**Kick-off: mobile advertising display robot**

We need a wheeled robot that carries a 65-inch screen, upright in portrait format, to where people gather. An operator drives it under remote supervision. The buyers are advertising agencies that hire it out by the day. Their two-person crews dress it in a client's colours, play the client's film and do their own repairs with hand tools.

**Use**
- Top speed 1 m/s, slopes up to 5 degrees, wind up to 8 m/s. Work stops beyond that.
- Paved ground with hollows 30 mm deep and humps 15 mm high.
- Three hours on one charge.
- Dry weather, stored indoors, but it must survive a shower while it is brought in.
- One person must be able to push it when it has no power.

**Fit**
- Doors 950 mm wide and 2,200 mm high, lifts 1,200 mm deep.
- It turns on the spot within a 1.6 m circle.
- No more than 90 kg.
- The crew's own 14-inch laptop (320 x 220 x 18 mm) rides inside and comes out without tools.

**Safety**
- Emergency stops to ISO 13850, within reach from either side, 600 to 1,700 mm above the ground. Each takes a 100 N push.
- One broken wire or one stuck switch must not keep the robot from stopping.

**Business**
- 20 a year, for about three years.
- Selling price about EUR 10,000, so parts, material and labour stay under EUR 6,000. Any one-off cost must pay back within sixty machines.

**Shop**
We have a general workshop for woodwork, printing, sheet metal, sewing, milling, turning and welding. Local suppliers offer castings, mouldings, extrusions, spinnings, forgings and coating.

# The design

## What a tall screen does to a small base

I budgeted 70 kg, but my piece-by-piece tally runs to 87 kg, so the loads use that (853 N). I estimate the centre of mass at 560 mm high, 18 mm ahead of the drive axle.

- Wind at 8 m/s puts 60 N on the screen, about 1,270 mm up, and about 19 N on the base.
- Parked on 5 degrees, screen downhill, wind from behind: 76 + 6 + 853 x sin 5° x 0.56 = 124 N m forward.
- Climbing: 74 N of slope, 79 N of wind and 17 N of rolling drag make 170 N. Starting at 0.4 m/s² adds 35 N.

## Which wheels carry and which drive

| Layout | At the brief's limits | Result |
|---|---|---|
| Two driven wheels at the rear, two castors ahead | A base 1,140 long turns about an axle 100 from its rear edge; the far corner sweeps a 2.25 m circle | Fails 1.6 m |
| Six wheels on a rigid frame | Over a 30 mm hollow the driven tyre hangs free | Loses drive |
| Four castors carry the frame, two sprung drive wheels near the middle | 1.43 m circle; the tyres follow the ground | Chosen |

The front castors swivel 495 mm ahead of the drive axle, the rear ones as far behind. With the front castors trailing the worse way, the robot tips forward only at 853 x (0.457 - 0.018) = 374 N m. That is a steady push of 374/1.97 = 190 N at the screen's top edge. A base 140 mm shorter at the front would tip at about 837 x 0.317 = 265 N m, or 135 N there.

## A television that leans back

An outdoor display of this size would, by my estimate, take most of the EUR 6,000. A household television turned on its side weighs 22 kg and has VESA 400 x 300 inserts. That choice limits the robot to dry weather, which the brief allows.

The screen leans back 15 degrees. This moves its middle 725 x sin 15° = 188 mm toward the drive axle, which takes 40 N m off the forward side. Two 30 mm square uprights with braces carry it, through two channels and a padded ledge. Slots in plates, channels and ledge take up the welded frame's tolerance.

## Keeping the tyres on the ground

Each gearmotor sits on an arm that trails from a pivot 240 mm ahead of the axle. The spring gives 11.9 N/mm x 32 mm = 380 N at 85 mm from the pivot. That is 135 N at the tyre, and the drive's own weight makes it about 185 N. The wheel drops 40 mm to a pin and rises 21 mm to a rubber buffer. At the bottom it still presses with about 125 N.

The pivot is only 75 mm high, so driving or braking changes the tyre load by 75/240 = 0.31 of the force.

| Each drive | Needed | Given |
|---|---|---|
| Torque, starting uphill in the wind | 205 N x 0.1 m / 2 = 10.3 N m | 15 rated, 30 peak |
| Speed at 1 m/s | 95 rpm | 120 rpm |
| Brake, parked on the slope | 153 N x 0.1 m / 2 = 7.7 N m | 0.5 x 25 = 12.5 N m |
| Outer shaft bearing, 0.89 kN at the wheel (a jolt of 3 g on about 30 kg) | 0.89 x 88/33 = 2.4 kN | 4.75 kN static |
| Arm, 25 x 25 x 1.5 tube, against its buffer | 890 x 122.5 / 1,042 = 105 MPa; 117 with the twist of the overhung wheel | 235 MPa yield |

The brakes are spring-applied, so a dead robot stays put. One lever at the rear draws both off by cable, so that one person can push it.

## A frame without special tooling

Bolted aluminium profile weighs about the same per metre as 25 mm steel tube (0.9 kg), but every joint needs brackets and screws. At this price I weld square tube. The lower frame has 1.2 mm walls, the posts 1 mm. The bearer that takes the drives has 1.5 mm.

People will sit on a top this low. With 100 kg on its middle, an upper side rail with 2 mm walls sees 981 N x 1,109 mm / 4 / 1,308 mm³ = 208 MPa, and it yields at 235; 1 mm walls would see 368. The other rails under the top span 884 mm at most, from the mast to the rear, and 1.5 mm walls keep them at 208 too, but at the drain hole in each mast rail it is 224. That hole must move toward an end. The top is 8 mm plywood. Under a seat 350 mm wide, between rails 436 mm apart, it sees 981 x (436/4 - 350/8) x 6 / (350 x 8²) = 17 MPa. At 5 mm it would see 44, and plywood breaks at about 30.

## A cover the agency can change

Moulded shells need moulds that sixty machines would not repay, and a metal cabinet would need repainting for each client. The cover is therefore coated polyester over the frame. The front cloth is held by six binder clips on two steel edge strips. The side and rear cloths are one skirt on hook-and-loop tape. The top cloth is slit, so it comes off with the mast standing.

The laptop lies behind the front cloth under one buckled strap: clips off, strap open, plugs pulled, laptop out.

## Power, and a stop that survives a fault

The battery holds 25.6 V x 50 Ah = 1,280 Wh. Using 80% of it at a mean 300 W gives 3.4 hours. It sits low at the rear, opposite the screen.

Two contactors in series feed the motor driver, so one welded contact cannot keep the robot driving. Either contactor, opening, also drops the brakes. Each stop button opens one contact in the supply of all coils and one in their return. A broken core stops the robot. A watchdog on the control board refuses motion if the two channels differ. The buttons stand 1,146 mm high, just inside the screen's edges.

## What the main pieces are made of

| Pieces | Material | Process | What it asks of the shape |
|---|---|---|---|
| 18 frame tubes, uprights, braces, arms | S235 square tube | Sawn, drilled in a jig | Straight cuts, holes square to the walls |
| Castor pads, mast plates, lugs, edge strips | S235, 2 and 3 mm | Laser; strips also folded | Room for welds |
| Motor plates, spring housings | S355, 4 and 2 mm | Laser; roofs folded | Tabs locate the roofs |
| Wheel hubs | 11SMnPb30 | Turned, broached | Bore and wheel seat in one chucking |
| Pivot pins | C45 | Turned | Centre hole in the end |
| Tray, ledge, channels, guards, panel, stop brackets | Aluminium 5052-H32, 1 to 3 mm | Laser, folded | Inside radius equal to the thickness |
| Deck, top panel | Plywood, 6 and 8 mm | Routed | Rounded corners |
| Control box and lid | ABS | Printed | Flat face on the bed; no mould to repay |
| Rain hoods | ASA, 1 mm | Laser, folded hot | Open below, corners relieved for folding |
| Cover | Coated polyester, 0.5 mm | Cut, sewn | Flat panels |

Television, gearmotors, wheels, castors, battery, inverter, contactors, stop buttons and fan are bought.

## Leads that move, leads that meet rain

Motor, brake and encoder leads hang in slack loops to the arms and rise through one slot in the deck. The mains and signal cables leave through two split glands in the top, each with a drip loop below it, outboard of the electrics.

## Building and mending it

Weld and coat the frame, then fit castors, arms, gearmotors and wheels. The service panel and battery follow, so that the base is weighted before the mast goes on. Then come the loaded deck, the top panel with its cloth, the mast, the other cloths and the stop buttons, and the screen last. A flap at the rear gives access to the isolator, charge socket and brake release.

## Check against the brief

| Target | Verdict |
|---|---|
| 65-inch portrait screen | Met: picture 803 x 1,428, 64.5 inches corner to corner, fed by the laptop |
| Door 950 x 2,200 | Met: 856 with the rear castors swung out, 1,971 high |
| Lift 1,200 deep | Met: 1,185, which leaves 15 |
| 1.6 m turning circle | Met: 1.43 m |
| 90 kg | To be weighed with the outriggers and scanners named below, which add to it; 70 budgeted, 87 in the tally without them, which leaves 3 for both |
| 1 m/s | Met: 95 of 120 rpm |
| 5 degrees in 8 m/s wind, parked | Met: 124 N m against 374; tyre friction needed 153/323 = 0.47, of about 0.7 on a dry road. A wet one gives about 0.5, too close to call met; its grip has to be measured |
| The same, driving | Torque met. Starting backward uphill needs friction 205/306 = 0.67, about what a dry road gives; to be tested. On a wet one it slips, so stronger springs have to be worked out |
| Hollows 30, humps 15 | Drives met, taken singly: 40 and 21. A sharp crest onto 5 degrees asks 21.5, and the rubber buffer gives the last half millimetre. Castors over a sharp 15 mm edge to be tested. Backing onto it from rest asks about 1.02 x 270 = 275 N, and the tyres grip with about 0.7 x 304 = 213: it needs larger castors or stronger springs |
| Three hours | Met by calculation: 3.4 |
| Shower | To be tested |
| Pushed by one person | Release provided; effort to be tested |
| Laptop out without tools | Met: six clips, one strap and five plugs, all undone by hand |
| Change of colours | Cloths come off without tools; drawing the top cloth from under the loaded ledge is to be tested |
| Repairs with hand tools | Drives, battery, electrics and screen are on screws and plugs; a trial repair is to be done. A cracked weld needs a workshop |
| Remote supervision | Radio receiver, 4G router and a camera that looks back are drawn. A view ahead, and a stop when the link drops, have to be worked out |
| Stops 600 to 1,700 high, both sides | Met: 1,146 |
| 100 N push on a stop | Upright met, at about 85 MPa; the 3 mm plates that hold it to the frame are to be tested |
| ISO 13850, single faults | Designed for; assessment to be done |
| 20 a year, one-off costs repaid within sixty | No moulds or press tools; the hours per robot and the drilling jig's cost aren't worked out yet |
| EUR 6,000 | Not costed; parts, material and labour must be priced before release. Television, cloth cover and welded tube serve it |

Weak spots, which all stay open:
- There is no ballast or outrigger. A steady 190 N at the screen's top edge from behind tips the robot. From the side, with the castors trailing inward, 853 x 0.287 = 245 N m or 124 N there tips it. That is a miss, and the door leaves too little room for a wider base. Each side must get an outrigger that folds in for doors; its reach, forward as well as sideways, has to be worked out.
- A stop by the brakes alone, downhill in full wind, asks about 160 N m, and the rear castors go light at about 374 - 325 x 0.457 = 225. On the shorter base they would at about 162. Backing downhill, the brakes' full 250 N grips: the stop asks 82 + (250 - 79) x 0.56 = 178 N m, and the front castors go light at about 853 x (0.457 + 0.018) - (370 + 0.31 x 250) x 0.457 = 201. That margin rests on an estimated centre of mass, so the controller holds reversing to 0.5 m/s, which leaves a quarter of the energy to stop. The centre must be measured before release.
- A household television is dim in full sun. The buyer must say whether shaded places will do; if not, it takes a brighter display.
- The 8 mm top spans 436 mm between its rails. Someone who sits there is a load still to be tested.
- No sensor watches for people; the operator must. That is a miss. Safety scanners that cover all sides must open both stop channels before the robot reaches anyone. Their range has to be worked out from the stopping distance, and their price may break the EUR 6,000.

To the buyer: the model that follows has neither the outriggers nor the scanners yet. I can't release the robot for use among people until both are made.

design.py (build123d, millimetres) builds the pieces and their assembly, and ends with product, the parts list, where each made piece names the folder of its shop programs. Its other words: bodies: what moves as one, the first standing still; joins: how the copies of a body hold; joints: a tree, each at 0 in the pose drawn; stops: copies that meet at the end of a range; couples: gears, screws, belts and cables; rolls: how it runs on the floor; springs: their two ends; cables: drawn only; order: each copy with the way it comes from, and how far; show: about six seconds of the product at work; along: threaded on before the wire is fixed; bends: pressed aside as the other moves; yearly: how many are made in a year; spec: the ratings, loads, sizes and flows of such a product; drives: what moves each axis. Part 1 of 4:

FILE: design.py
"""Mobile advertising display robot: a 65-inch portrait screen on a cloth-covered differential-drive base."""
import math

from build123d import *


# ---- Base and cover
BASE_W = 850
BASE_D = 1140
BASE_Y = 0  # its middle lies over the drive axle, so that the castors stand as far ahead as behind
HEM_Z = 90  # lower edge of the cloth
TOP_Z = 560  # upper face of the top panel
CLOTH = 0.5  # coated polyester
HEM = 15  # turned in at the lower edge
DROP = 22  # the top cloth hangs this far over the skirt
SEAM = 12  # side cloth turned round the rear corner
SKIRT_X, SKIRT_Y = BASE_W / 2 - 2 * CLOTH, BASE_D / 2 - 2 * CLOTH  # inner faces of the skirt, from its middle
SKIRT_H = TOP_Z - 1 - HEM_Z
OPENING, OPENING_Z, FLAP_LAP = (600, 320), 342, 25  # service opening in the rear cloth
VENT_D, VENT_PITCH = 9, 16  # air holes in the flap
FLAP_FOOT, FLAP_TOP = OPENING_Z - OPENING[1] / 2 - FLAP_LAP, TOP_Z - 1  # its upper edge lies under the top cloth, which sheds rain over it
SLIT = 1
TAPE_W, TAPE_T, COVER_TAPE_L, FLAP_TAPE_L = 20, 2, 820, 620  # hook-and-loop tape
SIDE_TAPE_SHIFT = 130  # toward the front, where the side cloths end
CLIP_Z, CLIP_PITCH = 332, 140  # three binder clips a side
CLIP_W, CLIP_JAW, CLIP_SPINE, CLIP_T, CLIP_WIRE, CLIP_REACH = 25, 13, 10, 0.4, 1.4, 42
CLIP_HEIGHTS = [CLIP_Z + k * CLIP_PITCH for k in (-1, 0, 1)]

# ---- Castors: grey rubber, 100 x 32, plate holes 80 x 60 for M8
CASTOR_X, CASTOR_INSET = 310, 75  # the front swivels, from the middle and behind the front face
FRONT_CASTOR_Y = BASE_Y - BASE_D / 2 + CASTOR_INSET
REAR_CASTOR_X, REAR_CASTOR_Y = 340, BASE_Y + BASE_D / 2 - CASTOR_INSET
CASTOR_D, CASTOR_W, CASTOR_H, CASTOR_TRAIL = 100, 32, 128, 38
CASTOR_RIBS, CASTOR_GROOVE, CASTOR_CROWN = 36, (1.5, 3), 4  # staggered cross ribs: grooves a side, their depth and width; the plain band between
CASTOR_PLATE, CASTOR_HOLES = (100, 85, 3), (80, 60)
CASTOR_HUB, CASTOR_AXLE, CASTOR_T, CASTOR_RACE, CASTOR_RACE_H = 40, 8, 2.5, 60, 10

# ---- Standard fasteners
CLEAR = {3: 3.4, 4: 4.5, 5: 5.5, 6: 6.6, 8: 9}  # clearance holes
PITCH = {3: 0.5, 4: 0.7, 5: 0.8, 6: 1, 8: 1.25, 40: 1.5}
RIVET_NUT = {5: (7, 10, 1, 13, 5.5), 6: (9, 13, 1.5, 15.5, 6.5)}  # hole, head, head height, length, thread
FLANGE_HEX = {4: (7, 12.2, 4.65, 4.65), 6: (10, 14.2, 6.6, 6), 8: (13, 18, 8.1, 8)}  # across flats, flange, bolt head, nut
RIVET_HOLE = {d: row[0] for d, row in RIVET_NUT.items()}
RIVET_HEAD = {d: row[2] for d, row in RIVET_NUT.items()}

# ---- Welded frame
TUBE, TUBE_R = 25, 2
LOW_WALL, HIGH_WALL, BEARER_WALL = 1.2, 1.5, 1.5
SEAT_WALL, POST_WALL = 2, 1  # the upper side rails bear an adult who sits on the top
PLATE_T, SHEET_T = 3, 2
FRAME_X, FRAME_Y = SKIRT_X - SHEET_T, SKIRT_Y - SHEET_T  # outer faces
RAIL_X, RAIL_Y = FRAME_X - TUBE / 2, FRAME_Y - TUBE / 2  # centre lines
FRONT_RAIL_Y, REAR_RAIL_Y = BASE_Y - RAIL_Y, BASE_Y + RAIL_Y
PLY, TOP_PLY = 6, 8  # deck and top panel
LOW_Z = CASTOR_H + PLATE_T + TUBE / 2
HIGH_Z = TOP_Z - TOP_PLY - RIVET_HEAD[5] - TUBE / 2
LOW_TOP, HIGH_TOP = LOW_Z + TUBE / 2, HIGH_Z + TUBE / 2
BEARER_Y, REAR_BAY = -122.5, 192  # the bearer ahead of the drive wheels; the battery's bay, ahead of the rear rail
REAR_BEARER_Y, FRONT_BAY = REAR_RAIL_Y - REAR_BAY - TUBE, BEARER_Y - FRONT_RAIL_Y - TUBE
FRONT_BAY_Y, BAY_Y = (FRONT_RAIL_Y + BEARER_Y) / 2, (REAR_RAIL_Y + REAR_BEARER_Y) / 2
FRONT_POST_X = 367  # set in, to leave room for the clips
VENT_HOLE = 5
END_SCREW_X, SIDE_SCREW_Y, DECK_SCREW_X = 120, 240, 170
STRIP_W, STRIP_L, STRIP_TAB = 26, 420, (62, 30)  # edge strips that the clips grip, and their tabs to the posts
STRIP_RETURN, STRIP_BEND, STRIP_GRIP, STRIP_RELIEF = 26, 6, 28, 2.5  # between the clips the edge is turned back, so that the corner is blunt
EARTH_X, EARTH_STUD = -285, (7.5, 1, 12)  # M6 weld stud on the front bearer: flange, its height, length
PAD_SIZE, PAD_AT, PAD_WINDOW = (178, 106), (10, -8), 56  # front castor plate about the swivel
REAR_PAD_SIZE, REAR_PAD_AT = (122, 106), (8, 8)  # the rear one, in the frame's corner

# ---- Screen, in its own frame: x across, y into its depth, z up its face
TILT = 15  # leans back
SCREEN_INSET, SCREEN_Z = 160, 570  # its lower front edge, behind the front face and above the road
SCREEN_Y = BASE_Y - BASE_D / 2 + SCREEN_INSET
SCREEN_W, SCREEN_H = 830, 1450
PICTURE = (803, 1428)
RIM, PAN, SCREEN_T = 14, 38, 65  # depth of bezel, backlight pan and back cover
PAN_SLOPE, HUMP = 60, (600, 860)
VESA = (300, 400)  # VESA 400 x 300, M8, turned upright
VESA_Z = [SCREEN_H / 2 + k * VESA[1] / 2 for k in (-1, 1)]
SOCKET_X, SOCKET_Y, SOCKET_Z = 120, 52, 285  # video and mains sockets, facing down
CAMERA, CAMERA_Z = (60, 24, 30), 1365
SCREEN_VENT, SCREEN_VENT_PITCH, SCREEN_VENT_ROWS = (70, 5), 30, 680  # two rows of 13 slots in the back cover

# ---- Rain hoods, open only below: width, height, depth
# They shed a shower while the robot is brought in. It is no all-weather cabinet: it works in dry weather and is kept indoors.
HOOD_T, HOOD_BEND, HOOD_TAB = 1, 1.5, 12
UPPER_HOOD, UPPER_HOOD_Z = (392, 100, 20), 1115  # over the screen's upper vents
LOWER_HOOD, LOWER_HOOD_Z = (392, 175, 20), 435  # over its lower vents and both plugs
FLAP_HOOD, FLAP_HOOD_Z = (135, 130, 30), 505  # over the fan's air holes

# ---- Mast, in the screen's frame
MAST_X, MAST, MAST_WALL, MAST_R = 200, 30, 1.2, 2.5
MAST_FOOT, MAST_LENGTH = -385, 1340
SPACER_D, SPACER_L, DAMPER_D, DAMPER_T = 22, 20, 26, 3
SPIGOT_D, SPIGOT_L = 14, 2.5  # bears on the screen's insert, and leaves the rubber squeezed by a sixth
CHANNEL = (460, 44, 18)  # screen rail: length, web, flange
CHANNEL_WINDOW = (90, 18)
CHANNEL_SLOT, MAST_SLOT = 17, 15  # along the rails and the ledge, and along the mast in its plates: they take up the welded frame's tolerance
WEB_Y = SCREEN_T + SPIGOT_L + SPACER_L + PLATE_T  # back of the rails and the ledge
MAST_Y = WEB_Y + MAST / 2
MAST_RAIL_X = MAST_X + MAST / 2 + PLATE_T + TUBE / 2
MAST_BOLT_RISE, MAST_BOLT_GAP = 46.5, 60  # first bolt from a rail's centre line; the second along the mast
MAST_PLATE_LAP, MAST_PLATE_EDGE, MAST_PLATE_WINDOW, MAST_PLATE_WINDOW_AT = (16, 72), 16, 24, (32, -10)
SLEEVE_D, SLEEVE_WALL, SLEEVE_HOLE = 14, 2.5, 14.1
BRACE, BRACE_WALL, BRACE_SPAN, BRACE_END, BRACE_Z, BRACE_FOOT_Z = 20, 1, 840, 20, 750, 590
LUG_W, LUG_R = 50, 15
LEDGE_L, LEDGE_BOLT_Z, LEDGE_TOP, LEDGE_WAIST, LEDGE_NOSE = 440, 50, 72, 36, 1
LEDGE_WINDOW, LEDGE_STRIP_W, LEDGE_STRIP_L = (130, 46), 20, 810
STOP_X, STOP_Z, STOP_SCREW_GAP = 316, 625, 156  # a stop button faces each side, 1150 above the road and just within the screen's edge
STOP_BRACKET, STOP_FOOT = (52, 76), (28, 22)
STOP_BOX, STOP_FIX, STOP_TRAVEL = (68, 68, 53), (40, 54), 5
STOP_TIE_Z, CAMERA_TIE_Z, TIE = (235, 400), (320, 620, 870), (4.8, 1.2, 7)  # width, thickness, room for cables
GLAND_X = 285  # cable ways through the top panel, outboard of the deck and its electrics
GROMMET = (20, 17, 24, 1.5)  # snap-in cable bush: hole, bore, flange, flange thickness
GLAND, GLAND_FLANGE, GLAND_HEAD, GLAND_NUT = (40, 15), (52, 3), (44, 20), (50, 6)  # split gland M40 x 1.5, whose hole passes the plugs; across and long
GLAND_WAYS = {-1: {"mains": (-6, 6, 6.5), "stop": (6, -6, 5)}, 1: {"video": (-7, -7, 6), "camera": (-6, 8, 4), "stop": (8, 2, 5)}}  # holes in its rubber insert: x, y, cable
SIN, COS, TAN = (f(math.radians(TILT)) for f in (math.sin, math.cos, math.tan))


def on_mast(x, y, z):
    """A point of the screen's frame, in the robot's."""
    return x, SCREEN_Y + y * COS + z * SIN, SCREEN_Z - y * SIN + z * COS


def up_mast(height, y=MAST_Y):
    """How far up the screen's frame a height above the road lies."""
    return (height - SCREEN_Z + y * SIN) / COS


LOW_BOLT, HIGH_BOLT = up_mast(LOW_Z + MAST_BOLT_RISE), up_mast(HIGH_Z - MAST_BOLT_RISE)
MAST_BOLTS = [LOW_BOLT, LOW_BOLT + MAST_BOLT_GAP, HIGH_BOLT - MAST_BOLT_GAP, HIGH_BOLT]
FACE_BOLTS = [LEDGE_BOLT_Z, *VESA_Z]
STOP_SCREWS = [STOP_Z + k * STOP_SCREW_GAP / 2 for k in (-1, 1)]
_, BRACE_TOP_Y, BRACE_TOP_Z = on_mast(0, MAST_Y, BRACE_Z)
BRACE_SLOPE = math.degrees(math.asin((BRACE_TOP_Z - BRACE_FOOT_Z) / BRACE_SPAN))
BRACE_FOOT_Y = BRACE_TOP_Y + BRACE_SPAN * math.cos(math.radians(BRACE_SLOPE))
BRACE_X = MAST_X + MAST / 2 + BRACE / 2
LUG_X = BRACE_X + BRACE / 2 + PLATE_T / 2
MAST_HOLE, LUG_HOLE = (36, 46), (8, 58)  # in the top panel and the top cloth
MAST_HOLE_Y = on_mast(0, MAST_Y, up_mast(TOP_Z - TOP_PLY / 2))[1]
TOP_SCREWS = [(s * x, BASE_Y + k * y) for x, y in ((END_SCREW_X, RAIL_Y), (RAIL_X, SIDE_SCREW_Y)) for s in (-1, 1) for k in (-1, 1)]

# ---- Sprung drive arms, about the pivot
# The robot stands rigid on its four castors. Each drive trails on an arm, whose spring and weight press the tyre down with 185 N,
# and still with 125 N at the bottom of a 40 mm hollow.
# Parked on 5 degrees in a wind of 8 m/s it meets 124 N m. However the castors trail, none lifts below 225 N m forward or 200 back,
# and it tips only past 374 and 405. The braked tyres then hold 153 N under 323 N of load, with a friction of 0.47.
# A stop by the brakes alone gives 120 N m in still air, and 160 in that wind and on that slope; the controller ramps at 0.4 m/s2
# and holds reversing to 0.5 m/s.
PIVOT_Y, PIVOT_Z, ARM_SLOPE = -240, 75, 10
ARM_NOSE, ARM_TAIL, ARM_LAP = 16, 188, 135  # along the arm: its two ends, and where the motor plate begins
ARM_RANGE = (-9.5, 5)  # 40 mm down at the wheel, to a pin under the arm; 21 up, to a rubber buffer under the bearer
BOSS_D, BOSS_L, BOSS_HOLE = 18, 74, 18.25
BUSH = (10, 12, 10, 18, 1)  # flanged plain bush: bore, seat, length, flange, flange thickness
HOUSING_W, HOUSING_ROOF, HOUSING_LIP, HOUSING_BEND = 81, 50, 15, 3
HOUSING_TAB, HOUSING_TAB_PLAY, HOUSING_EAVE = 20, 0.3, 5  # the roof's tabs lie in slots of the cheeks
HOUSING_WINDOW = [(12, 2), (90, -2), (90, 50), (55, 50)]  # leaves the web over the pivot wide at its root, for the tyre's side load
HOUSING_SLOT, HOUSING_SLOT_AT = (45, 24), (55, 76)
PIN_D, PIN_HOLE, PIN_HEAD, PIN_HEAD_H, PIN_FLATS, PIN_THREAD = 9.95, 10.2, 16, 5, 13, 14
PIN_L, PIN_RELIEF, PIN_CENTRE = HOUSING_W - 0.2, (6.2, 2), 2.6  # depth of the 60 degree centre hole
SPRING_REACH, STOP_REACH = 85, 100  # the spring stands square on the arm; the pin lies under it
SPRING_WIRE, SPRING_D, SPRING_COILS, SPRING_FREE, SPRING_L = 4, 32, 10, 102, 70  # 11.9 N/mm, 380 N as fitted
SEAT_D, SEAT_T, SEAT_SPIGOT, SEAT_PEG, SEAT_DRAIN = 34, 4, (23, 10), (10, 1.8), 6
BUFFER, BUFFER_STEM = (18, 10), (6, 8)
HOUSING_TOP = TUBE / 2 + SPRING_L + 2 * SEAT_T + SHEET_T
LEAN = Rot(ARM_SLOPE, 0, 0)  # y along the arm, z along the spring
STOP_PIN = tuple((Rot(ARM_SLOPE + ARM_RANGE[0], 0, 0) * Pos(0, STOP_REACH, -(TUBE + PIN_D) / 2)).position)[1:]

# ---- Drive units, along the axle from the gearbox's face
TRACK, WHEEL_D, WHEEL_W, WHEEL_WEB, WHEEL_RIM = 680, 200, 50, 8, 150
AXLE_Z, FACE_X, RATIO = WHEEL_D / 2, 296, 25
ARM_X = FACE_X - TUBE / 2
MOTOR_D, GEARBOX_L, MOTOR_L, BRAKE_D, BRAKE_L, ENCODER_D, ENCODER_L = 80, 100, 120, 56, 26, 44, 18
PILOT_D, MOTOR_PCD, MOTOR_TAP = 50, 66, 14
SHAFT_D, SHOULDER_D, SHOULDER, SHAFT_END, SHAFT_TAP, ROTOR_SHAFT = 17, 20, 7, 45, 19, 10
BEARING, BEARING_Z = (17, 40, 12), (-17, -50)  # 6203, 4.75 kN static: the outer one takes 2.7 times the wheel's load, 2.4 kN at 3 g
SUN_D, PLANET_D, ARMATURE_D, ARMATURE_L = 16, 24, 58, 70  # two stages of 5:1
KEY, KEY_L, KEY_DEPTH, KEY_Z, KEY_CHAMFER = 5, 25, 3, 25, 0.3  # DIN 6885 A
HUB_D, HUB_L, HUB_FLANGE, HUB_FLANGE_T, HUB_PCD, HUB_KEYWAY = 30, 40, 64, 7, 48, 10.8
WHEEL_AT = TRACK / 2 - FACE_X
HUB_SEAT = WHEEL_AT - WHEEL_WEB / 2 - SHOULDER  # the wheel's seat, from the hub's inner end
MOTOR_END = -GEARBOX_L - MOTOR_L
BRAKE_END = MOTOR_END - BRAKE_L
LEAD_Y = (-48, -25, -12)  # outlets of motor, brake and encoder
LEVER, LEVER_HUB, LEVER_REACH, LEVER_TURN = (8, 42, 4), 10, 36, 8  # each brake's hand release, drawn by a Bowden cable
LEVER_Y, LEVER_Z = BRAKE_D / 2 + 6, MOTOR_END - BRAKE_L / 2
ABUTMENT, ABUTMENT_Z = (12, 4), MOTOR_END + 12  # lug on the motor for the cable's sheath
MOTOR_PLATE_T, MOTOR_PLATE, MOTOR_PLATE_LAP = 4, 82, 17  # across the gearbox, and across its lap on the arm
WHEEL_GUARD_T, WHEEL_GUARD_W, WHEEL_GUARD_GAP, WHEEL_GUARD_RISE = 1, 70, 10, 34
WHEEL_GUARD_APRON, GUARD_SCREW_X = 62, 325

# ---- Battery
BATTERY, POLE_X, POLE_H, POLE_TAP = (260, 168, 211), 95, 6, 14
TRAY_T, TRAY_Z, TRAY_PLAY, TRAY_LIP, TRAY_SCREW_X, TRAY_WINDOW = 2, 95, 2, 25, 100, (62, 124)
TRAY_WINDOW_PITCH, TRAY_SIDE_WINDOW = 80, (46, 34)
MAT_T, STRAP_W, STRAP_T, STRAP_Y = 2, 25, 1.2, 45
BATTERY_Z = TRAY_Z + TRAY_T + MAT_T
POLE_Z = BATTERY_Z + BATTERY[2] + POLE_H
LUG_T, LUG_RING, LUG_BARREL = 2, 15, (10, 24, 7)  # tubular lug M8 for 10 mm2: start, end and diameter of its barrel
FUSE_REACH, FUSE_PITCH, FUSE_H = 36, 24, 26  # two-way terminal fuse
POLE_BOOT, BOOT_STRETCH = (27, 25, 14), 1.06  # width, reach, height

# ---- Power terminals: each is an M6 stud with a lug and a flange nut, and a boot if it is live
STUD_H = 12
POWER_LUG = (12, 2, 9, 23, 7)  # for 10 mm2: ring, its thickness, start and end of the barrel, its diameter
SMALL_LUG = (12, 1, 13, 26.5, 5.6)  # for 2.5 to 6 mm2
STUD_BOOT, BOOT_NECK = (20, 13.5), (12, 27, 7.5)  # diameter and height over the lug; width, reach and height of its neck
SMALL_PLUG = (10, 8, 8)  # keyed plug of a light circuit
RESISTOR, RESISTOR_Y, RESISTOR_TAIL = (44, 10, 9), 17, (5, 1)  # precharge resistor across the second contactor

# ---- Equipment deck: each unit's size, its place and its screws about that place
DECK_SPACER = (5.3, 16, 15)  # lifts it clear of the rising motors
DECK_Z = LOW_TOP + RIVET_HEAD[5] + DECK_SPACER[2] + PLY
DECK_HALF = [(175, FRONT_RAIL_Y - 10), (175, -200), (229, -145), (229, 95), (190, 135), (190, 350), (145, 350), (145, 320)]
DECK_SCREWS = [(s * x, y) for x, y in ((END_SCREW_X, FRONT_RAIL_Y), (DECK_SCREW_X, BEARER_Y), (DECK_SCREW_X, REAR_BEARER_Y)) for s in (-1, 1)]
DECK_WAY, DECK_WAY_Y, STRAP_SLOT = (100, 24), -152, (8, 34)
DECK_TIE_SPAN, DECK_TIE_HOLE = 28, 6.6
DECK_TIES = {"rear": (165, 290, 0), "front": (172, -165, 0), "right": (110, -150, 90), "left": (-110, -150, 90), "under": (60, 280, 90)}  # x, y, turn
FOOT_T = 3  # of every unit on the deck
LAPTOP, LAPTOP_Y, FOAM, FOAM_Y = (320, 220, 18), -290, (280, 40, 5), 70
LAPTOP_PORTS = {"board": (1, 52), "video": (1, 27), "camera": (1, -27), "router": (-1, 85), "power": (-1, 60)}  # side, place
PLUGS = {"usb": (12, 4.5, 16, 8, 20), "hdmi": (14, 4.5, 20, 10, 22), "mains": (20, 12, 28, 20, 24)}  # tongue, grip, length
PLUG_IN, GRIP = 8, 0.04  # GRIP: oversize of plugs, caps and bushes
INVERTER, INVERTER_AT, INVERTER_FIX = (100, 190, 56), (-158, -15), [(x, y) for x in (-55, 55) for y in (-70, 70)]
INVERTER_POLE, INVERTER_OUTLET, INVERTER_EARTH = (22, 12, 35), (-27, 34), (-35, 35)
FUSES, FUSES_AT, FUSES_FIX = (76, 112, 22), (-40, 200), [(0, -64), (0, 64)]
FUSE_POLES = {"main plus": (24, 40), "drive plus": (24, 14), "drive minus": (24, -12), "main minus": (-24, 40), "inverter minus": (-24, 14), "inverter plus": (-24, -12)}
FUSE_PLUGS = {"board": (24, -42), "charger": (8, -42), "fan": (-8, -42), "converter": (-24, -42)}
CONTACTOR, CONTACTORS_AT, CONTACTOR_FIX = (48, 48, 60), [(115, 208), (115, 142)], [(-31, 0), (31, 0)]
CONTACTOR_POLES, CONTACTOR_PLUG = [(-12, 0), (12, 0)], (0, -17)
SHUNT, SHUNT_AT, SHUNT_FIX, SHUNT_POLES = (70, 28, 22), (-140, 286), [(0, -22), (0, 22)], [(-22, 0), (22, 0)]
CONVERTER, CONVERTER_AT, CONVERTER_FIX = (70, 80, 30), (-55, 62), [(0, -48), (0, 48)]
CONVERTER_PLUGS = {"supply": (0, 26), "router": (0, -27), "laptop": (-22, -27)}
ROUTER, ROUTER_AT, ROUTER_FIX = (80, 90, 26), (-55, -62), [(0, -53), (0, 53)]
ROUTER_PLUGS = {"supply": (0, 28), "laptop": (0, -28)}
BOX, BOX_AT, BOX_FIX, BOX_LUG = (190, 166, 58), (132, 0), [(x, y) for x in (-60, 60) for y in (-90, 90)], 16
DECK_UNIT_SCREWS = [(at[0] + x, at[1] + y) for at, fix in (
    (INVERTER_AT, INVERTER_FIX), (FUSES_AT, FUSES_FIX), *((at, CONTACTOR_FIX) for at in CONTACTORS_AT), (SHUNT_AT, SHUNT_FIX),
    (CONVERTER_AT, CONVERTER_FIX), (ROUTER_AT, ROUTER_FIX), (BOX_AT, BOX_FIX)) for x, y in fix]

# ---- Control box, about the middle of its underside
BOX_WALL, BOX_R, BOX_BOSS, INSERT = 3, 7, 9, (4, 5)
BOX_VENT, BOX_VENT_Z, BOX_VENT_PITCH = (32, 4), 32, 9  # in the front and rear walls, beside the motor driver
LID_SCREWS = [(s * (BOX[0] - 2 * BOX_R) / 2, k * (BOX[1] - 2 * BOX_R) / 2) for s in (-1, 1) for k in (-1, 1)]
SIDE_WAYS = {"motors": (-44, 20), "signals": (-20, 42), "power": (22, 20), "controls": (48, 42)}  # y, z
FRONT_WAYS, REAR_WAY = {"usb": (53, 15), "stop": (22, 42)}, (40, 42)  # x, z
BOARD, BOARD_R, BOARD_X, BOARD_Z, BOARD_HOLE = (80, 150, 1.6), 3, 38, 9, 3.2
BOARD_HOLES = [(x, y) for x in (-35, 35) for y in (-70, 70)] + [(-23, 15.5), (27, -14)]  # two of them bear the push on the middle sockets
DRIVER, DRIVER_X, DRIVER_HOLES = (66, 100, 1.6), -41, (40, 92)
BOARD_SCREWS = [(BOARD_X + x, y) for x, y in BOARD_HOLES] + [(DRIVER_X + s * DRIVER_HOLES[0] / 2, k * DRIVER_HOLES[1] / 2) for s in (-1, 1) for k in (-1, 1)]
RECEIVER, RECEIVER_AT, TILT_SENSOR, TILT_SENSOR_AT = (40, 16, 12), (-45, -66), (22, 16, 6), (-45, 66)
SOCKETS = {  # on the control board
    "left encoder": (-33, -56), "right encoder": (-33, -42), "left brake": (-33, -30), "right brake": (-33, -20.5), "second contactor": (-33, -8.5),
    "first contactor": (-33, 5.5), "shunt": (-33, 31.5), "charger": (-33, 43.5), "supply": (-33, 56), "receiver": (-20, -69), "driver": (-8, -59), "tilt": (-4, 31.5),
    "release": (22, 42), "right stop": (22, 33), "left stop": (22, 24), "usb": (15, -73)}

# ---- Service panel, on the rear rails
PANEL_X, PANEL_W, PANEL_SCREW_X, PANEL_TAB, PANEL_FLANGE = 213, 136, (160, 198), (68, 96), 20
PANEL_Y = REAR_RAIL_Y - TUBE / 2 - RIVET_HEAD[5] - SHEET_T  # its inner face
FAN, FAN_T, FAN_BORE, FAN_HOLES, FAN_Z, FILTER_T, GUARD_T = 120, 25, 116, 105, 438, 6, 1.5
ISOLATOR, ISOLATOR_Z, ISOLATOR_KNOB, ISOLATOR_FIX, ISOLATOR_POLE = (64, 50, 30), 325, 32, 50, 13
CHARGE_D, CHARGE_L, CHARGE_Z, CHARGE_FIX = 22, 26, 255, 40
CHARGE_COLLAR, CHARGE_CAP = 6, (26, 8)
RELEASE_X, RELEASE_Z, RELEASE_D, RELEASE_L, RELEASE_FIX = 176, 210, 32, 28, 48  # lever that holds both brakes off for pushing
RELEASE_HANDLE, RELEASE_TURN, RELEASE_PEG = (48, 10, 14), 90, (11, 4)  # the peg's radius and diameter

UP = (Align.CENTER, Align.CENTER, Align.MIN)
DOWN = (Align.CENTER, Align.CENTER, Align.MAX)
CUT = Mode.SUBTRACT
SIDES = (-1, 1)


# ================================================================ shared sketches
def tube_section(size, wall, r):
    with BuildSketch() as section:
        RectangleRounded(size, size, r)
        RectangleRounded(size - 2 * wall, size - 2 * wall, r - wall, mode=CUT)
    return section.sketch


def folded(points, t, r):
    """Section of sheet t thick along a middle line, with inside bend radius r."""
    with BuildSketch() as section:
        with BuildLine():
            FilletPolyline(*points, radius=r + t / 2)
        trace(line_width=t)
    return section.sketch


def hemmed():
    """Section of a skirt panel: outer face on x = 0, hem turned toward +x."""
    with BuildSketch() as section:
        with Locations((2 * CLOTH, 2 * CLOTH)):
            Circle(2 * CLOTH)
            Circle(CLOTH, mode=CUT)
            Rectangle(4 * CLOTH, 2 * CLOTH, align=(Align.CENTER, Align.MIN), mode=CUT)
        for x, height in ((0, SKIRT_H), (3 * CLOTH, HEM)):
            with Locations((x, 2 * CLOTH)):
                Rectangle(CLOTH, height - 2 * CLOTH, align=(Align.MIN, Align.MIN))
    return section.sketch


def top_openings(gland):
    """Ways for uprights, brace lugs and cables through the top of the base."""
    with BuildSketch() as ways:
        for side in SIDES:
            with Locations((side * MAST_X, MAST_HOLE_Y)):
                RectangleRounded(*MAST_HOLE, 4)
            with Locations((side * LUG_X, BRACE_FOOT_Y)):
                SlotOverall(LUG_HOLE[1], LUG_HOLE[0], rotation=90)
            with Locations((side * GLAND_X, MAST_HOLE_Y)):
                Circle(gland / 2)
    return ways.sketch


def outline(points):
    with BuildSketch() as shape:
        with BuildLine():
            Polyline(*points, close=True)
        make_face()
    return shape.sketch


def leant(along, across):
    """A point along and across the swing arm, in its side view."""
    point = (LEAN * Pos(0, along, across)).position
    return point.Y, point.Z


# ================================================================ frame tubes
# Length along x, whether mitred, the holes in one wall (place, diameter, the way that wall faces), and the wall.
TOP, BOTTOM, INNER = (0, 0, 1), (0, 0, -1), (0, 1, 0)
PANEL_HOLES = [(-x, RIVET_HOLE[5], INNER) for x in PANEL_SCREW_X]
END_HOLES, DECK_HOLES = ([(s * x, RIVET_HOLE[5], TOP) for s in SIDES] for x in (END_SCREW_X, DECK_SCREW_X))
TRAY_HOLES = [(s * TRAY_SCREW_X, RIVET_HOLE[6], TOP) for s in SIDES]
DRIVE_HOLES = [hole for s in SIDES for hole in ((s * GUARD_SCREW_X, RIVET_HOLE[5], TOP), (s * ARM_X, BUFFER_STEM[0], BOTTOM))]
DRAIN = [(0, VENT_HOLE, BOTTOM)]
FRAME_TUBES = {
    "Front rail": (2 * RAIL_X, True, END_HOLES, LOW_WALL),
    "Side rail": (2 * RAIL_Y, True, [(s * BEARER_Y - BASE_Y, RIVET_HOLE[5], way) for s in SIDES for way in (TOP, BOTTOM)], LOW_WALL),
    "Lower rear rail": (2 * RAIL_X, True, TRAY_HOLES + PANEL_HOLES + DRAIN, LOW_WALL),
    "Bearer": (2 * RAIL_X - TUBE, False, DECK_HOLES + DRIVE_HOLES + DRAIN, BEARER_WALL),
    "Rear bearer": (2 * RAIL_X - TUBE, False, DECK_HOLES + TRAY_HOLES + DRAIN, LOW_WALL),
    "Castor rail": (FRONT_BAY, False, DRAIN, LOW_WALL),
    "Upper front rail": (2 * RAIL_X, True, END_HOLES, HIGH_WALL),
    "Upper side rail": (2 * RAIL_Y, True, [(s * SIDE_SCREW_Y, RIVET_HOLE[5], TOP) for s in SIDES], SEAT_WALL),
    "Upper rear rail": (2 * RAIL_X, True, END_HOLES + PANEL_HOLES, HIGH_WALL),
    "Mast rail": (2 * RAIL_Y - TUBE, False, DRAIN, HIGH_WALL),
    "Post": (HIGH_Z - LOW_Z - TUBE, False, [((LOW_Z - HIGH_Z) / 2 + TUBE, VENT_HOLE, TOP)], POST_WALL),
}


def frame_tube(length, mitred, holes, wall):
    with BuildPart() as tube:
        extrude(Plane.YZ * tube_section(TUBE, wall, max(TUBE_R, wall + 0.5)), amount=(length + TUBE * mitred) / 2, both=True)
        if mitred:  # the long side lies at -y
            for side in SIDES:
                split(bisect_by=Plane((side * length / 2, 0, 0), z_dir=(-side, -1, 0)))
        for x, d, way in holes:
            with Locations(Plane((x, 0, 0), z_dir=way)):
                Cylinder(d / 2, TUBE, align=UP, mode=CUT)
    return tube.part


def make_front_rail():
    return frame_tube(*FRAME_TUBES["Front rail"])


def make_side_rail():
    return frame_tube(*FRAME_TUBES["Side rail"])


def make_lower_rear_rail():
    return frame_tube(*FRAME_TUBES["Lower rear rail"])


def make_upper_front_rail():
    return frame_tube(*FRAME_TUBES["Upper front rail"])


def make_upper_side_rail():
    return frame_tube(*FRAME_TUBES["Upper side rail"])


def make_upper_rear_rail():
    return frame_tube(*FRAME_TUBES["Upper rear rail"])


def make_bearer():
    return frame_tube(*FRAME_TUBES["Bearer"])


def make_rear_bearer():
    return frame_tube(*FRAME_TUBES["Rear bearer"])


def make_castor_rail():
    return frame_tube(*FRAME_TUBES["Castor rail"])


def make_mast_rail():
    return frame_tube(*FRAME_TUBES["Mast rail"])


def make_post():
    return frame_tube(*FRAME_TUBES["Post"])


# ================================================================ plates welded to the frame
def make_edge_strip():
    """The gripped edge lies on x = 0. Between the clips a tab reaches the post, and the edge is turned back, toward -z."""
    t, root = SHEET_T, -STRIP_BEND - SHEET_T - 1
    with BuildPart() as strip:
        with BuildSketch() as shape:
            with Locations((root, 0)):
                Rectangle(STRIP_W + root, STRIP_L, align=(Align.MAX, Align.CENTER))
            with Locations([(root, s * CLIP_PITCH / 2) for s in SIDES]):
                Rectangle(STRIP_TAB[0] + root, STRIP_TAB[1], align=(Align.MAX, Align.CENTER))
            fillet(shape.vertices(), 6)
            with GridLocations(0, CLIP_PITCH, 1, len(CLIP_HEIGHTS)):
                RectangleRounded(STRIP_W - 4, STRIP_GRIP, 1.5, align=(Align.MAX, Align.CENTER))
        extrude(amount=t / 2, both=True)
        turn = folded([(root - 1, 0), (-t / 2, 0), (-t / 2, t / 2 - STRIP_RETURN)], t, STRIP_BEND)
        for side in SIDES:
            extrude(Plane.XZ.offset(side * CLIP_PITCH / 2) * turn, amount=(CLIP_PITCH - STRIP_GRIP) / 2 - STRIP_RELIEF, both=True)
    return strip.part


def castor_pad(size, at):
    """Origin on the swivel."""
    with BuildPart() as pad:
        with BuildSketch():
            with Locations(at):
                RectangleRounded(*size, 6)
            Circle(PAD_WINDOW / 2, mode=CUT)
            with GridLocations(*CASTOR_HOLES, 2, 2):  # the castor's plate holes, 80 x 60
                Circle(CLEAR[8] / 2, mode=CUT)
        extrude(amount=PLATE_T / 2, both=True)
    return pad.part


def make_castor_pad():
    return castor_pad(PAD_SIZE, PAD_AT)


def make_rear_castor_pad():
    return castor_pad(REAR_PAD_SIZE, REAR_PAD_AT)


def make_mast_plate():
    """Origin on the bolt nearest the rail; the lap for the weld lies at -y."""
    second = (MAST_BOLT_GAP * SIN, MAST_BOLT_GAP * COS)
    near, far = (x - MAST_BOLT_RISE * TAN for x in MAST_PLATE_LAP)
    edge, foot, neck = MAST_PLATE_EDGE, -MAST_BOLT_RISE - TUBE / 2 + 6, -MAST_BOLT_RISE + TUBE / 2 + 4
    with BuildPart() as plate:
        with BuildSketch() as shape:
            add(outline([(near, foot), (far, foot), (far, neck), (second[0] + edge, second[1] + edge),
                         (second[0] - edge * 0.75, second[1] + edge), (-edge - 4, -edge), (near, neck)]))
            fillet(shape.vertices(), 5)
            with Locations((0, 0), second):
                SlotOverall(MAST_SLOT, CLEAR[8], rotation=90 - TILT, mode=CUT)
            with Locations(MAST_PLATE_WINDOW_AT):
                Circle(MAST_PLATE_WINDOW / 2, mode=CUT)
        extrude(amount=PLATE_T / 2, both=True)
    return plate.part


def make_brace_lug():
    foot = HIGH_TOP - BRACE_FOOT_Z
    with BuildPart() as lug:
        with BuildSketch() as shape:
            add(outline([(-LUG_W / 2, foot), (LUG_W / 2, foot), (LUG_R, LUG_R), (-LUG_R, LUG_R)]))
            fillet(shape.vertices().group_by(Axis.Y)[-1], LUG_R - 3)
            Circle(CLEAR[8] / 2, mode=CUT)
        extrude(amount=PLATE_T / 2, both=True)
    return lug.part


# ================================================================ drive suspension
def make_housing_cheek():
    """A side of the spring's housing, welded to the bearer. Origin on the pivot; y is the height."""
    t, nose = SHEET_T, ARM_NOSE
    start, end = (SPRING_REACH + s * HOUSING_ROOF / 2 for s in SIDES)
    ridge, foot = HOUSING_TOP + HOUSING_EAVE, STOP_PIN[1] - PIN_HOLE - t
    bearer_front, bearer_under = BEARER_Y - TUBE / 2 - PIVOT_Y, LOW_TOP - TUBE - PIVOT_Z
    with BuildSketch() as window:
        add(outline(HOUSING_WINDOW))
        fillet(window.vertices(), 8)
    with BuildPart() as cheek:
        with BuildSketch() as side:
            add(outline([(-nose, -nose + t), (STOP_PIN[0] + nose, foot), (bearer_front + TUBE - TUBE_R, bearer_under), (bearer_front, bearer_under),
                         (bearer_front, bearer_under + TUBE), leant(end, ridge), leant(start, ridge), (-nose, bearer_under + 6)]))
            fillet([v for v in side.vertices() if v.X < 0 or v.Y < 0], 10)
            fillet(side.vertices().sort_by(Axis.Y)[-2:], HOUSING_EAVE)
            with Locations((0, 0), STOP_PIN):
                Circle(PIN_HOLE / 2, mode=CUT)
            add(window.sketch, mode=CUT)
            with Locations(HOUSING_SLOT_AT):
                SlotOverall(*HOUSING_SLOT, mode=CUT)
            with Locations(leant(SPRING_REACH, HOUSING_TOP - t / 2)):
                Rectangle(HOUSING_TAB + HOUSING_TAB_PLAY, t + HOUSING_TAB_PLAY, rotation=ARM_SLOPE, mode=CUT)
        extrude(amount=t / 2, both=True)
    return cheek.part


def make_housing_roof():
    """A channel between the cheeks, that takes the spring's thrust on z = 0."""
    t, half = SHEET_T, (HOUSING_ROOF - SHEET_T) / 2
    with BuildPart() as roof:
        section = folded([(-half, t - HOUSING_LIP), (-half, t / 2), (half, t / 2), (half, t - HOUSING_LIP)], t, HOUSING_BEND)
        extrude(Plane.YZ * section, amount=HOUSING_W / 2 - t, both=True)
        Box(HOUSING_W, HOUSING_TAB, t, align=UP)
        Hole(PIN_HOLE / 2)  # the spring seat's peg
    return roof.part


def make_swing_arm():
    """A tube along y, open at both ends, that takes the twist of the overhung wheel; origin on the pivot."""
    with BuildPart() as arm:
        extrude(Plane.XZ.offset(ARM_NOSE) * tube_section(TUBE, BEARER_WALL, TUBE_R), amount=ARM_NOSE + ARM_TAIL, dir=(0, 1, 0))
        with Locations(Plane.YZ):
            Hole(BOSS_HOLE / 2)
        with Locations((0, SPRING_REACH, TUBE / 2)):  # the spring seat's peg
            Hole(PIN_HOLE / 2, TUBE / 2)
    return arm.part


def make_pivot_boss():
    with BuildPart() as boss:
        Cylinder(BOSS_D / 2, BOSS_L)
        Hole(BUSH[1] / 2)  # H7, reamed through after welding
        chamfer(boss.edges().filter_by(GeomType.CIRCLE), 0.5)
    return boss.part


def make_pivot_pin():
    """The head bears on z = 0; its hexagon takes a 13 mm socket."""
    with BuildPart() as pin:
        Cylinder(PIN_HEAD / 2, PIN_HEAD_H, align=UP)
        chamfer(pin.faces().sort_by(Axis.Z)[-1].edges(), (PIN_HEAD - PIN_FLATS) / 2 + 0.2)
        with BuildSketch():
            RegularPolygon(PIN_FLATS / 2, 6, major_radius=False)
        extrude(amount=PIN_HEAD_H, mode=Mode.INTERSECT)
        Cylinder(PIN_D / 2, PIN_L, align=DOWN)
        chamfer(pin.faces().sort_by(Axis.Z)[0].edges(), 0.5)
        with Locations((0, 0, -PIN_L)):
            Cylinder(PIN_RELIEF[0] / 2, PIN_RELIEF[1], align=DOWN)
        with Locations((0, 0, -PIN_L - PIN_RELIEF[1])):
            Cylinder(8 / 2, PIN_THREAD - PIN_RELIEF[1], align=DOWN)  # M8
        chamfer(pin.faces().sort_by(Axis.Z)[0].edges(), 1)
        with Locations((0, 0, -PIN_L - PIN_THREAD)):
            Cone(PIN_CENTRE * math.tan(math.radians(30)), 0, PIN_CENTRE, align=UP, mode=CUT)
    return pin.part


def make_spring():
    with BuildPart() as spring:
        Cylinder(SPRING_D / 2, SPRING_L, align=UP)
        Hole(SPRING_D / 2 - SPRING_WIRE)
    return spring.part


def make_spring_seat():
    with BuildPart() as seat:
        Cylinder(SEAT_D / 2, SEAT_T, align=UP)
        Cylinder(SEAT_SPIGOT[0] / 2, SEAT_T + SEAT_SPIGOT[1], align=UP)
        chamfer(seat.faces().sort_by(Axis.Z)[-1].edges(), 3)
        Cylinder(SEAT_PEG[0] / 2, SEAT_PEG[1], align=DOWN)
        chamfer(seat.faces().sort_by(Axis.Z)[0].edges(), 0.5)
        Hole(SEAT_DRAIN / 2)
    return seat.part


# ================================================================ drive mounting
def make_motor_plate():
    """Welded along the arm's outer side. Origin on the axle; y is the height."""
    half = MOTOR_PLATE / 2
    lower, upper = ((y + PIVOT_Y, z + PIVOT_Z - AXLE_Z) for y, z in (leant(ARM_LAP, s * MOTOR_PLATE_LAP / 2) for s in SIDES))
    with BuildPart() as plate:
        with BuildSketch() as shape:
            add(outline([lower, (-half / 2, -half), (half, -half), (half, half), (-half, half), upper]))
            fillet([v for v in shape.vertices() if v.X > -MOTOR_PLATE], 30)
            fillet([v for v in shape.vertices() if v.X < -MOTOR_PLATE], 4)
            Circle((PILOT_D + 0.3) / 2, mode=CUT)  # the gearbox's pilot, and four M6 on its bolt circle
            with PolarLocations(MOTOR_PCD / 2, 4, 45):
                Circle(CLEAR[6] / 2, mode=CUT)
        extrude(amount=MOTOR_PLATE_T / 2, both=True)
    return plate.part


WHEEL_GUARD_Z = LOW_TOP + RIVET_HEAD[5]  # under its feet


def make_wheel_guard():
    """A hat over the tyre, with an apron toward the electrics at -x. Its feet reach out to the side rail, and the front one lies on the bearer."""
    t, half = WHEEL_GUARD_T, WHEEL_GUARD_W / 2
    wall, top, foot = WHEEL_D / 2 + WHEEL_GUARD_GAP, AXLE_Z + WHEEL_D / 2 + WHEEL_GUARD_RISE - WHEEL_GUARD_Z, TUBE / 2 - BEARER_Y - 2
    toe = FRAME_X - TRACK / 2 - 2
    with BuildPart() as guard:
        hat = folded([(-foot, t / 2), (-wall, t / 2), (-wall, top), (wall, top), (wall, t / 2), (foot, t / 2)], t, t)
        extrude(Plane.YZ * hat, amount=toe, both=True)
        side = outline([(-half, -t), (toe, -t), (toe, 8 * t), (half, top - 8 * t), (half, top + t), (-half, top + t)])
        extrude(Plane.XZ * side, amount=foot, both=True, mode=Mode.INTERSECT)
        extrude(Plane.XZ * folded([(1 - half, top), (-half - 3 * t, top), (-half - 3 * t, top - WHEEL_GUARD_APRON)], t, t), amount=wall - 3 * t, both=True)
        with Locations([(x - TRACK / 2, s * BEARER_Y, t) for x in (GUARD_SCREW_X, RAIL_X) for s in SIDES]):
            Hole(CLEAR[5] / 2 + 0.25, t + 1)
    return guard.part


def make_wheel_hub():
    """The inner end, on the shaft's shoulder, is z = 0."""
    with BuildPart() as hub:
        Cylinder(HUB_D / 2, HUB_L, align=UP)
        with Locations((0, 0, HUB_SEAT)):
            Cylinder(HUB_FLANGE / 2, HUB_FLANGE_T, align=DOWN)
        Hole(SHAFT_D / 2)  # H7
        ends = hub.faces().sort_by(Axis.Z)
        chamfer(ends[0].edges() + ends[-1].edges() + hub.edges().filter_by(GeomType.CIRCLE).group_by(SortBy.RADIUS)[-1], 0.5)
        with Locations((0, 0, HUB_SEAT)):
            with PolarLocations(HUB_PCD / 2, 4, 45):
                Hole(6 / 2)  # M6
        Box(HUB_KEYWAY, KEY, HUB_L, align=(Align.MIN, Align.CENTER, Align.MIN), mode=CUT)  # keyway to DIN 6885
    return hub.part


# ================================================================ mast
def make_upright():
    """Along z, in step with the screen's frame."""
    with BuildPart() as upright:
        extrude(Plane.XY.offset(MAST_FOOT) * tube_section(MAST, MAST_WALL, MAST_R), amount=MAST_LENGTH)
        for plane, places in ((Plane.YZ, [*MAST_BOLTS, BRACE_Z]), (Plane.XZ, FACE_BOLTS)):
            with BuildSketch(plane):
                with Locations([(0, z) for z in places]):
                    Circle(SLEEVE_HOLE / 2)
            extrude(amount=MAST, both=True, mode=CUT)
        with BuildSketch(Plane.YZ):  # rivet nuts in the outer wall
            with Locations([(0, z) for z in STOP_SCREWS]):
                Circle(RIVET_HOLE[5] / 2)
        extrude(amount=MAST, mode=CUT)
    return upright.part


def make_brace():
    with BuildPart() as brace:
        extrude(Plane.XY.offset(-BRACE_END) * tube_section(BRACE, BRACE_WALL, TUBE_R), amount=BRACE_SPAN + 2 * BRACE_END)
        with BuildSketch(Plane.YZ):
            with Locations((0, 0), (0, BRACE_SPAN)):
                Circle(SLEEVE_HOLE / 2)
        extrude(amount=BRACE, both=True, mode=CUT)
    return brace.part


def sleeve(length):
    with BuildPart() as tube:
        Cylinder(SLEEVE_D / 2, length)
        Hole(SLEEVE_D / 2 - SLEEVE_WALL)
    return tube.part


def make_mast_sleeve():
    return sleeve(MAST)


def make_brace_sleeve():
    return sleeve(BRACE)


def make_screen_rail():
    """The back of the web is z = 0; the flanges rise toward the screen."""
    length, web, flange = CHANNEL
    half = (web - PLATE_T) / 2
    with BuildPart() as rail:
        section = folded([(-half, flange), (-half, PLATE_T / 2), (half, PLATE_T / 2), (half, flange)], PLATE_T, PLATE_T)
        extrude(Plane.YZ * section, amount=length / 2, both=True)
        with BuildSketch():
            with GridLocations(2 * MAST_X, 0, 2, 1):
                SlotOverall(CHANNEL_SLOT, CLEAR[8])
            with GridLocations(VESA[0], 0, 2, 1):  # VESA 400 x 300
                SlotOverall(CHANNEL_SLOT, CLEAR[8])
            with GridLocations(CHANNEL_WINDOW[0] + 30, 0, 2, 1):
                SlotOverall(*CHANNEL_WINDOW)
        extrude(amount=PLATE_T, mode=CUT)
    return rail.part


def make_screen_spacer():
    with BuildPart() as spacer:
        Cylinder(SPACER_D / 2, SPACER_L, align=UP)
        Cylinder(SPIGOT_D / 2, SPIGOT_L, align=DOWN)
        chamfer(spacer.faces().sort_by(Axis.Z)[0].edges(), 0.3)
        Hole(CLEAR[8] / 2)
    return spacer.part


def make_screen_washer():
    """Self-adhesive; it grips the spacer's spigot while the screen is lifted on."""
    with BuildPart() as washer:
        Cylinder(DAMPER_D / 2, DAMPER_T, align=UP)
        Hole((SPIGOT_D - 0.4) / 2)
    return washer.part

LEDGE_Z = TOP_Z + CLOTH  # underside of the ledge


def make_screen_ledge():
    """Origin under the screen's lower front edge, on the top cloth."""
    web = WEB_Y - SHEET_T / 2
    frame = Location((0, 0, SCREEN_Z - LEDGE_Z), (-TILT, 0, 0))
    knee, top = ((frame * Pos(0, web, z)).position for z in (up_mast(LEDGE_Z + SHEET_T / 2, web), LEDGE_TOP))
    with BuildPart() as ledge:
        section = folded([(-LEDGE_NOSE, SHEET_T / 2), (knee.Y, knee.Z), (top.Y, top.Z)], SHEET_T, SHEET_T)
        extrude(Plane.YZ * section, amount=LEDGE_L / 2, both=True)
        with BuildSketch():  # runs out under the screen's whole edge
            with Locations((0, LEDGE_STRIP_W / 2)):
                RectangleRounded(LEDGE_STRIP_L + 6, LEDGE_STRIP_W + 2 * LEDGE_NOSE, 3)
        extrude(amount=SHEET_T)
        with BuildSketch(Plane(frame * Location(Plane.XZ.offset(-web)))):
            with Locations([(s * MAST_X, LEDGE_BOLT_Z) for s in SIDES]):
                SlotOverall(CHANNEL_SLOT, CLEAR[8])
            with Locations((0, LEDGE_WAIST)):
                RectangleRounded(2 * MAST_X - 2 * MAST, LEDGE_TOP, 15, align=(Align.CENTER, Align.MIN))
        extrude(amount=SHEET_T, both=True, mode=CUT)
        with BuildSketch():
            with Locations((0, (LEDGE_STRIP_W + knee.Y) / 2 - 4)):
                with GridLocations(LEDGE_WINDOW[0] + 12, 0, 3, 1):
                    RectangleRounded(*LEDGE_WINDOW, 10)
        extrude(amount=SHEET_T, mode=CUT)
    return ledge.part


LEDGE_STRIP_H = SCREEN_Z - LEDGE_Z - SHEET_T
LEDGE_STRIP = [(0, 0), (LEDGE_STRIP_W, 0), (LEDGE_STRIP_W, LEDGE_STRIP_H - LEDGE_STRIP_W * TAN), (0, LEDGE_STRIP_H)]


def make_ledge_strip():
    with BuildPart() as strip:
        extrude(Plane.YZ * outline(LEDGE_STRIP), amount=LEDGE_STRIP_L / 2, both=True)
    return strip.part


STOP_STAND = STOP_X - MAST_X - MAST / 2 - RIVET_HEAD[5]  # from the upright's rivet nuts to the station's back


def make_stop_bracket():
    """A hat with splayed legs. The station's back is z = 0, and y runs along the upright."""
    t, (width, length), (foot_w, foot_l) = SHEET_T, STOP_BRACKET, STOP_FOOT
    sole, knee, toe = t / 2 - STOP_STAND, STOP_SCREW_GAP / 2 - foot_l / 2 - t, STOP_SCREW_GAP / 2 + foot_l / 2 - t
    with BuildPart() as bracket:
        half = [(length / 2, -t / 2), (knee, sole), (toe, sole)]
        extrude(Plane.YZ * folded([(-y, z) for y, z in reversed(half)] + half, t, t), amount=width / 2, both=True)
        half = [(width / 2, t), (width / 2, -4 * t), (foot_w / 2, sole + 4 * t), (foot_w / 2, sole - t)]
        extrude(Plane.XZ * outline(half + [(-x, z) for x, z in reversed(half)]), amount=toe, both=True, mode=Mode.INTERSECT)
        with Locations([(s * STOP_FIX[0] / 2, s * STOP_FIX[1] / 2) for s in SIDES]):
            Hole(CLEAR[4] / 2, t + 1)
        with Locations([(0, z - STOP_Z, sole + t / 2) for z in STOP_SCREWS]):
            Hole(CLEAR[6] / 2, t + 1)
    return bracket.part


# ================================================================ rain hoods
def hood(width, height, depth):
    """Its three tabs are glued on z = 0. The roof lies on y = 0, and it is open toward -y."""
    t, r, tab = HOOD_T, HOOD_BEND, HOOD_TAB
    cheek, face, corner = (width - t) / 2, depth - t / 2, r + 2 * t
    with BuildPart() as cover:
        half = [(cheek, face), (cheek, t / 2), (cheek + tab, t / 2)]
        extrude(Plane.XZ.offset(corner) * folded([(-x, z) for x, z in reversed(half)] + half, t, r), amount=height - corner, dir=(0, -1, 0))
        extrude(Plane.YZ * folded([(-2 * corner, face), (-t / 2, face), (-t / 2, t / 2), (tab, t / 2)], t, r), amount=width / 2 - corner, both=True)
    return cover.part


def make_upper_vent_hood():
    return hood(*UPPER_HOOD)


def make_lower_vent_hood():
    return hood(*LOWER_HOOD)


def make_flap_hood():
    return hood(*FLAP_HOOD)


# ================================================================ tray, decks and panel
TRAY_X, TRAY_Y = BATTERY[0] / 2 + TRAY_PLAY, BATTERY[1] / 2 + TRAY_PLAY  # inner faces


def make_battery_tray():
    t = TRAY_T
    wall, lip, flange, reach = TRAY_Y + t / 2, TRAY_X + t / 2, LOW_TOP + RIVET_HEAD[6] + t / 2 - TRAY_Z, REAR_BAY / 2 + TUBE - 1
    with BuildPart() as tray:
        hat = folded([(-reach, flange), (-wall, flange), (-wall, t / 2), (wall, t / 2), (wall, flange), (reach, flange)], t, t)
        extrude(Plane.YZ * hat, amount=TRAY_X - 2 * t - 1, both=True)
        lips = folded([(-lip, TRAY_LIP), (-lip, t / 2), (lip, t / 2), (lip, TRAY_LIP)], t, t)
        extrude(Plane.XZ * lips, amount=TRAY_Y - 2 * t - 1, both=True)
        with BuildSketch():
            with GridLocations(TRAY_WINDOW_PITCH, 0, 3, 1):
                RectangleRounded(*TRAY_WINDOW, 12)
            with GridLocations(2 * TRAY_SCREW_X, REAR_BAY + TUBE, 2, 2):
                SlotOverall(CLEAR[6] + 3, CLEAR[6] + 0.4, rotation=90)
        extrude(amount=flange + t, mode=CUT)
        with BuildSketch(Plane.XZ):
            with Locations((0, flange / 2)):
                with GridLocations(TRAY_SIDE_WINDOW[0] + 12, 0, 3, 1):
                    RectangleRounded(*TRAY_SIDE_WINDOW, 10)
        extrude(amount=reach, both=True, mode=CUT)
    return tray.part


def make_battery_mat():
    with BuildPart() as mat:
        with BuildSketch():
            RectangleRounded(BATTERY[0] - 2, BATTERY[1] - 2, 8)
            with GridLocations(TRAY_WINDOW_PITCH, 0, 3, 1):  # over the tray's, so that no water stands
                RectangleRounded(*TRAY_WINDOW, 12, mode=CUT)
        extrude(amount=MAT_T)
    return mat.part


def make_equipment_deck():
    """The floor under the electrics; its upper face is z = 0."""
    with BuildPart() as deck:
        with BuildSketch() as shape:
            add(outline(DECK_HALF + [(-x, y) for x, y in reversed(DECK_HALF)]))
            fillet(shape.vertices(), 8)
            with Locations((0, DECK_WAY_Y)):
                RectangleRounded(*DECK_WAY, 10, mode=CUT)
            with Locations([(s * (LAPTOP[0] + STRAP_SLOT[0]) / 2, LAPTOP_Y) for s in SIDES]):
                SlotOverall(STRAP_SLOT[1], STRAP_SLOT[0], rotation=90, mode=CUT)
        extrude(amount=-PLY)
        with Locations(DECK_SCREWS):
            Hole(CLEAR[6] / 2)
        with Locations([Location((x, y), turn) * Pos(s * DECK_TIE_SPAN / 2, 0) for x, y, turn in DECK_TIES.values() for s in SIDES]):
            Hole(DECK_TIE_HOLE / 2)
        with Locations(DECK_UNIT_SCREWS):
            Hole(CLEAR[4] / 2)
    return deck.part


COUNTERSINK = 11.4  # for ISO 10642 M5


def make_top_panel():
    with BuildPart() as panel:
        with BuildSketch():
            with Locations((0, BASE_Y)):
                RectangleRounded(2 * SKIRT_X - 2, 2 * SKIRT_Y - 2, 6)
            add(top_openings(GLAND[0] + 0.5), mode=CUT)
        extrude(amount=-TOP_PLY)
        with Locations(TOP_SCREWS):
            CounterSinkHole(CLEAR[6] / 2, COUNTERSINK / 2, counter_sink_angle=90)
    return panel.part


def make_service_panel():
    """Origin on the road under the fan; y is the height."""
    left, right, (tab, toe) = -PANEL_W / 2, PANEL_W / 2, (width - PANEL_W / 2 for width in PANEL_TAB)
    bend = left + 2 * SHEET_T
    foot, head, shoulder = LOW_Z - TUBE / 2 + 1, HIGH_TOP - 1, HIGH_Z - TUBE
    with BuildPart() as panel:
        with BuildSketch() as shape:
            add(outline([(bend, foot), (toe, foot), (toe, CHARGE_Z - 45), (right, CHARGE_Z - 10), (right, shoulder), (tab, shoulder), (tab, head), (bend, head)]))
            fillet([v for v in shape.vertices() if v.X > bend + 1], 5)
            with Locations([(x - PANEL_X, z) for x in PANEL_SCREW_X for z in (LOW_Z, HIGH_Z)]):
                SlotOverall(CLEAR[5] + 3, CLEAR[5] + 0.5, rotation=90, mode=CUT)
            with Locations((0, FAN_Z)):  # 120 mm fan, holes 105 square
                Circle(FAN_BORE / 2, mode=CUT)
                with GridLocations(FAN_HOLES, FAN_HOLES, 2, 2):
                    Circle(CLEAR[4] / 2, mode=CUT)
            for z, d, fix in ((ISOLATOR_Z, ISOLATOR_KNOB + 1, ISOLATOR_FIX), (CHARGE_Z, CHARGE_D + 0.5, CHARGE_FIX)):
                with Locations((0, z)):
                    Circle(d / 2, mode=CUT)
                    with GridLocations(fix, 0, 2, 1):
                        Circle(CLEAR[4] / 2, mode=CUT)
            with Locations((RELEASE_X - PANEL_X, RELEASE_Z)):
                Circle((RELEASE_D + 0.5) / 2, mode=CUT)
                with GridLocations(0, RELEASE_FIX, 1, 2):
                    Circle(CLEAR[4] / 2, mode=CUT)
        extrude(amount=SHEET_T)
        rib = folded([(bend + 1, SHEET_T / 2), (left + SHEET_T / 2, SHEET_T / 2), (left + SHEET_T / 2, PANEL_FLANGE)], SHEET_T, SHEET_T)
        extrude(Plane.XZ.offset(-foot) * rib, amount=head - foot, dir=(0, 1, 0))  # stiffens it against the charging plug
    return panel.part


# ================================================================ control box
def make_control_box():
    length, width, height = BOX
    with BuildPart() as box:
        with BuildSketch():
            RectangleRounded(length, width, BOX_R)
        extrude(amount=height)
        with BuildSketch(Plane.XY.offset(BOX_WALL)):
            RectangleRounded(length - 2 * BOX_WALL, width - 2 * BOX_WALL, BOX_R - BOX_WALL)
            with Locations(LID_SCREWS):
                RectangleRounded(BOX_BOSS + 2, BOX_BOSS + 2, 3, mode=CUT)
        extrude(amount=height, mode=CUT)
        with BuildSketch():  # lugs for the deck
            with Locations([(x, 0) for x in {x for x, _ in BOX_FIX}]):
                SlotOverall(2 * BOX_FIX[1][1] + BOX_LUG, BOX_LUG, rotation=90)
            with Locations(BOX_FIX):
                Circle(CLEAR[4] / 2, mode=CUT)
        extrude(amount=FOOT_T)
        with Locations(BOARD_SCREWS):
            Cylinder(BOX_BOSS / 2, BOARD_Z, align=UP)
        with Locations([(*at, BOARD_Z) for at in BOARD_SCREWS] + [(*at, height) for at in LID_SCREWS]):
            Hole(INSERT[0] / 2, INSERT[1] + 1.5)  # heat-set inserts, M3
        for plane, ways in ((Plane.YZ.offset(-length / 2), SIDE_WAYS.values()), (Plane.XZ.offset(width / 2), FRONT_WAYS.values()), (Plane.XZ.offset(-width / 2), [REAR_WAY])):
            with BuildSketch(plane):
                with Locations(list(ways)):
                    Circle(GROMMET[0] / 2)
            extrude(amount=BOX_WALL, both=True, mode=CUT)
        with BuildSketch(Plane.XZ):
            with Locations((DRIVER_X, BOX_VENT_Z)):
                with GridLocations(BOX_VENT_PITCH, 0, 7, 1):
                    SlotOverall(*BOX_VENT, rotation=90)
        extrude(amount=width, both=True, mode=CUT)
    return box.part
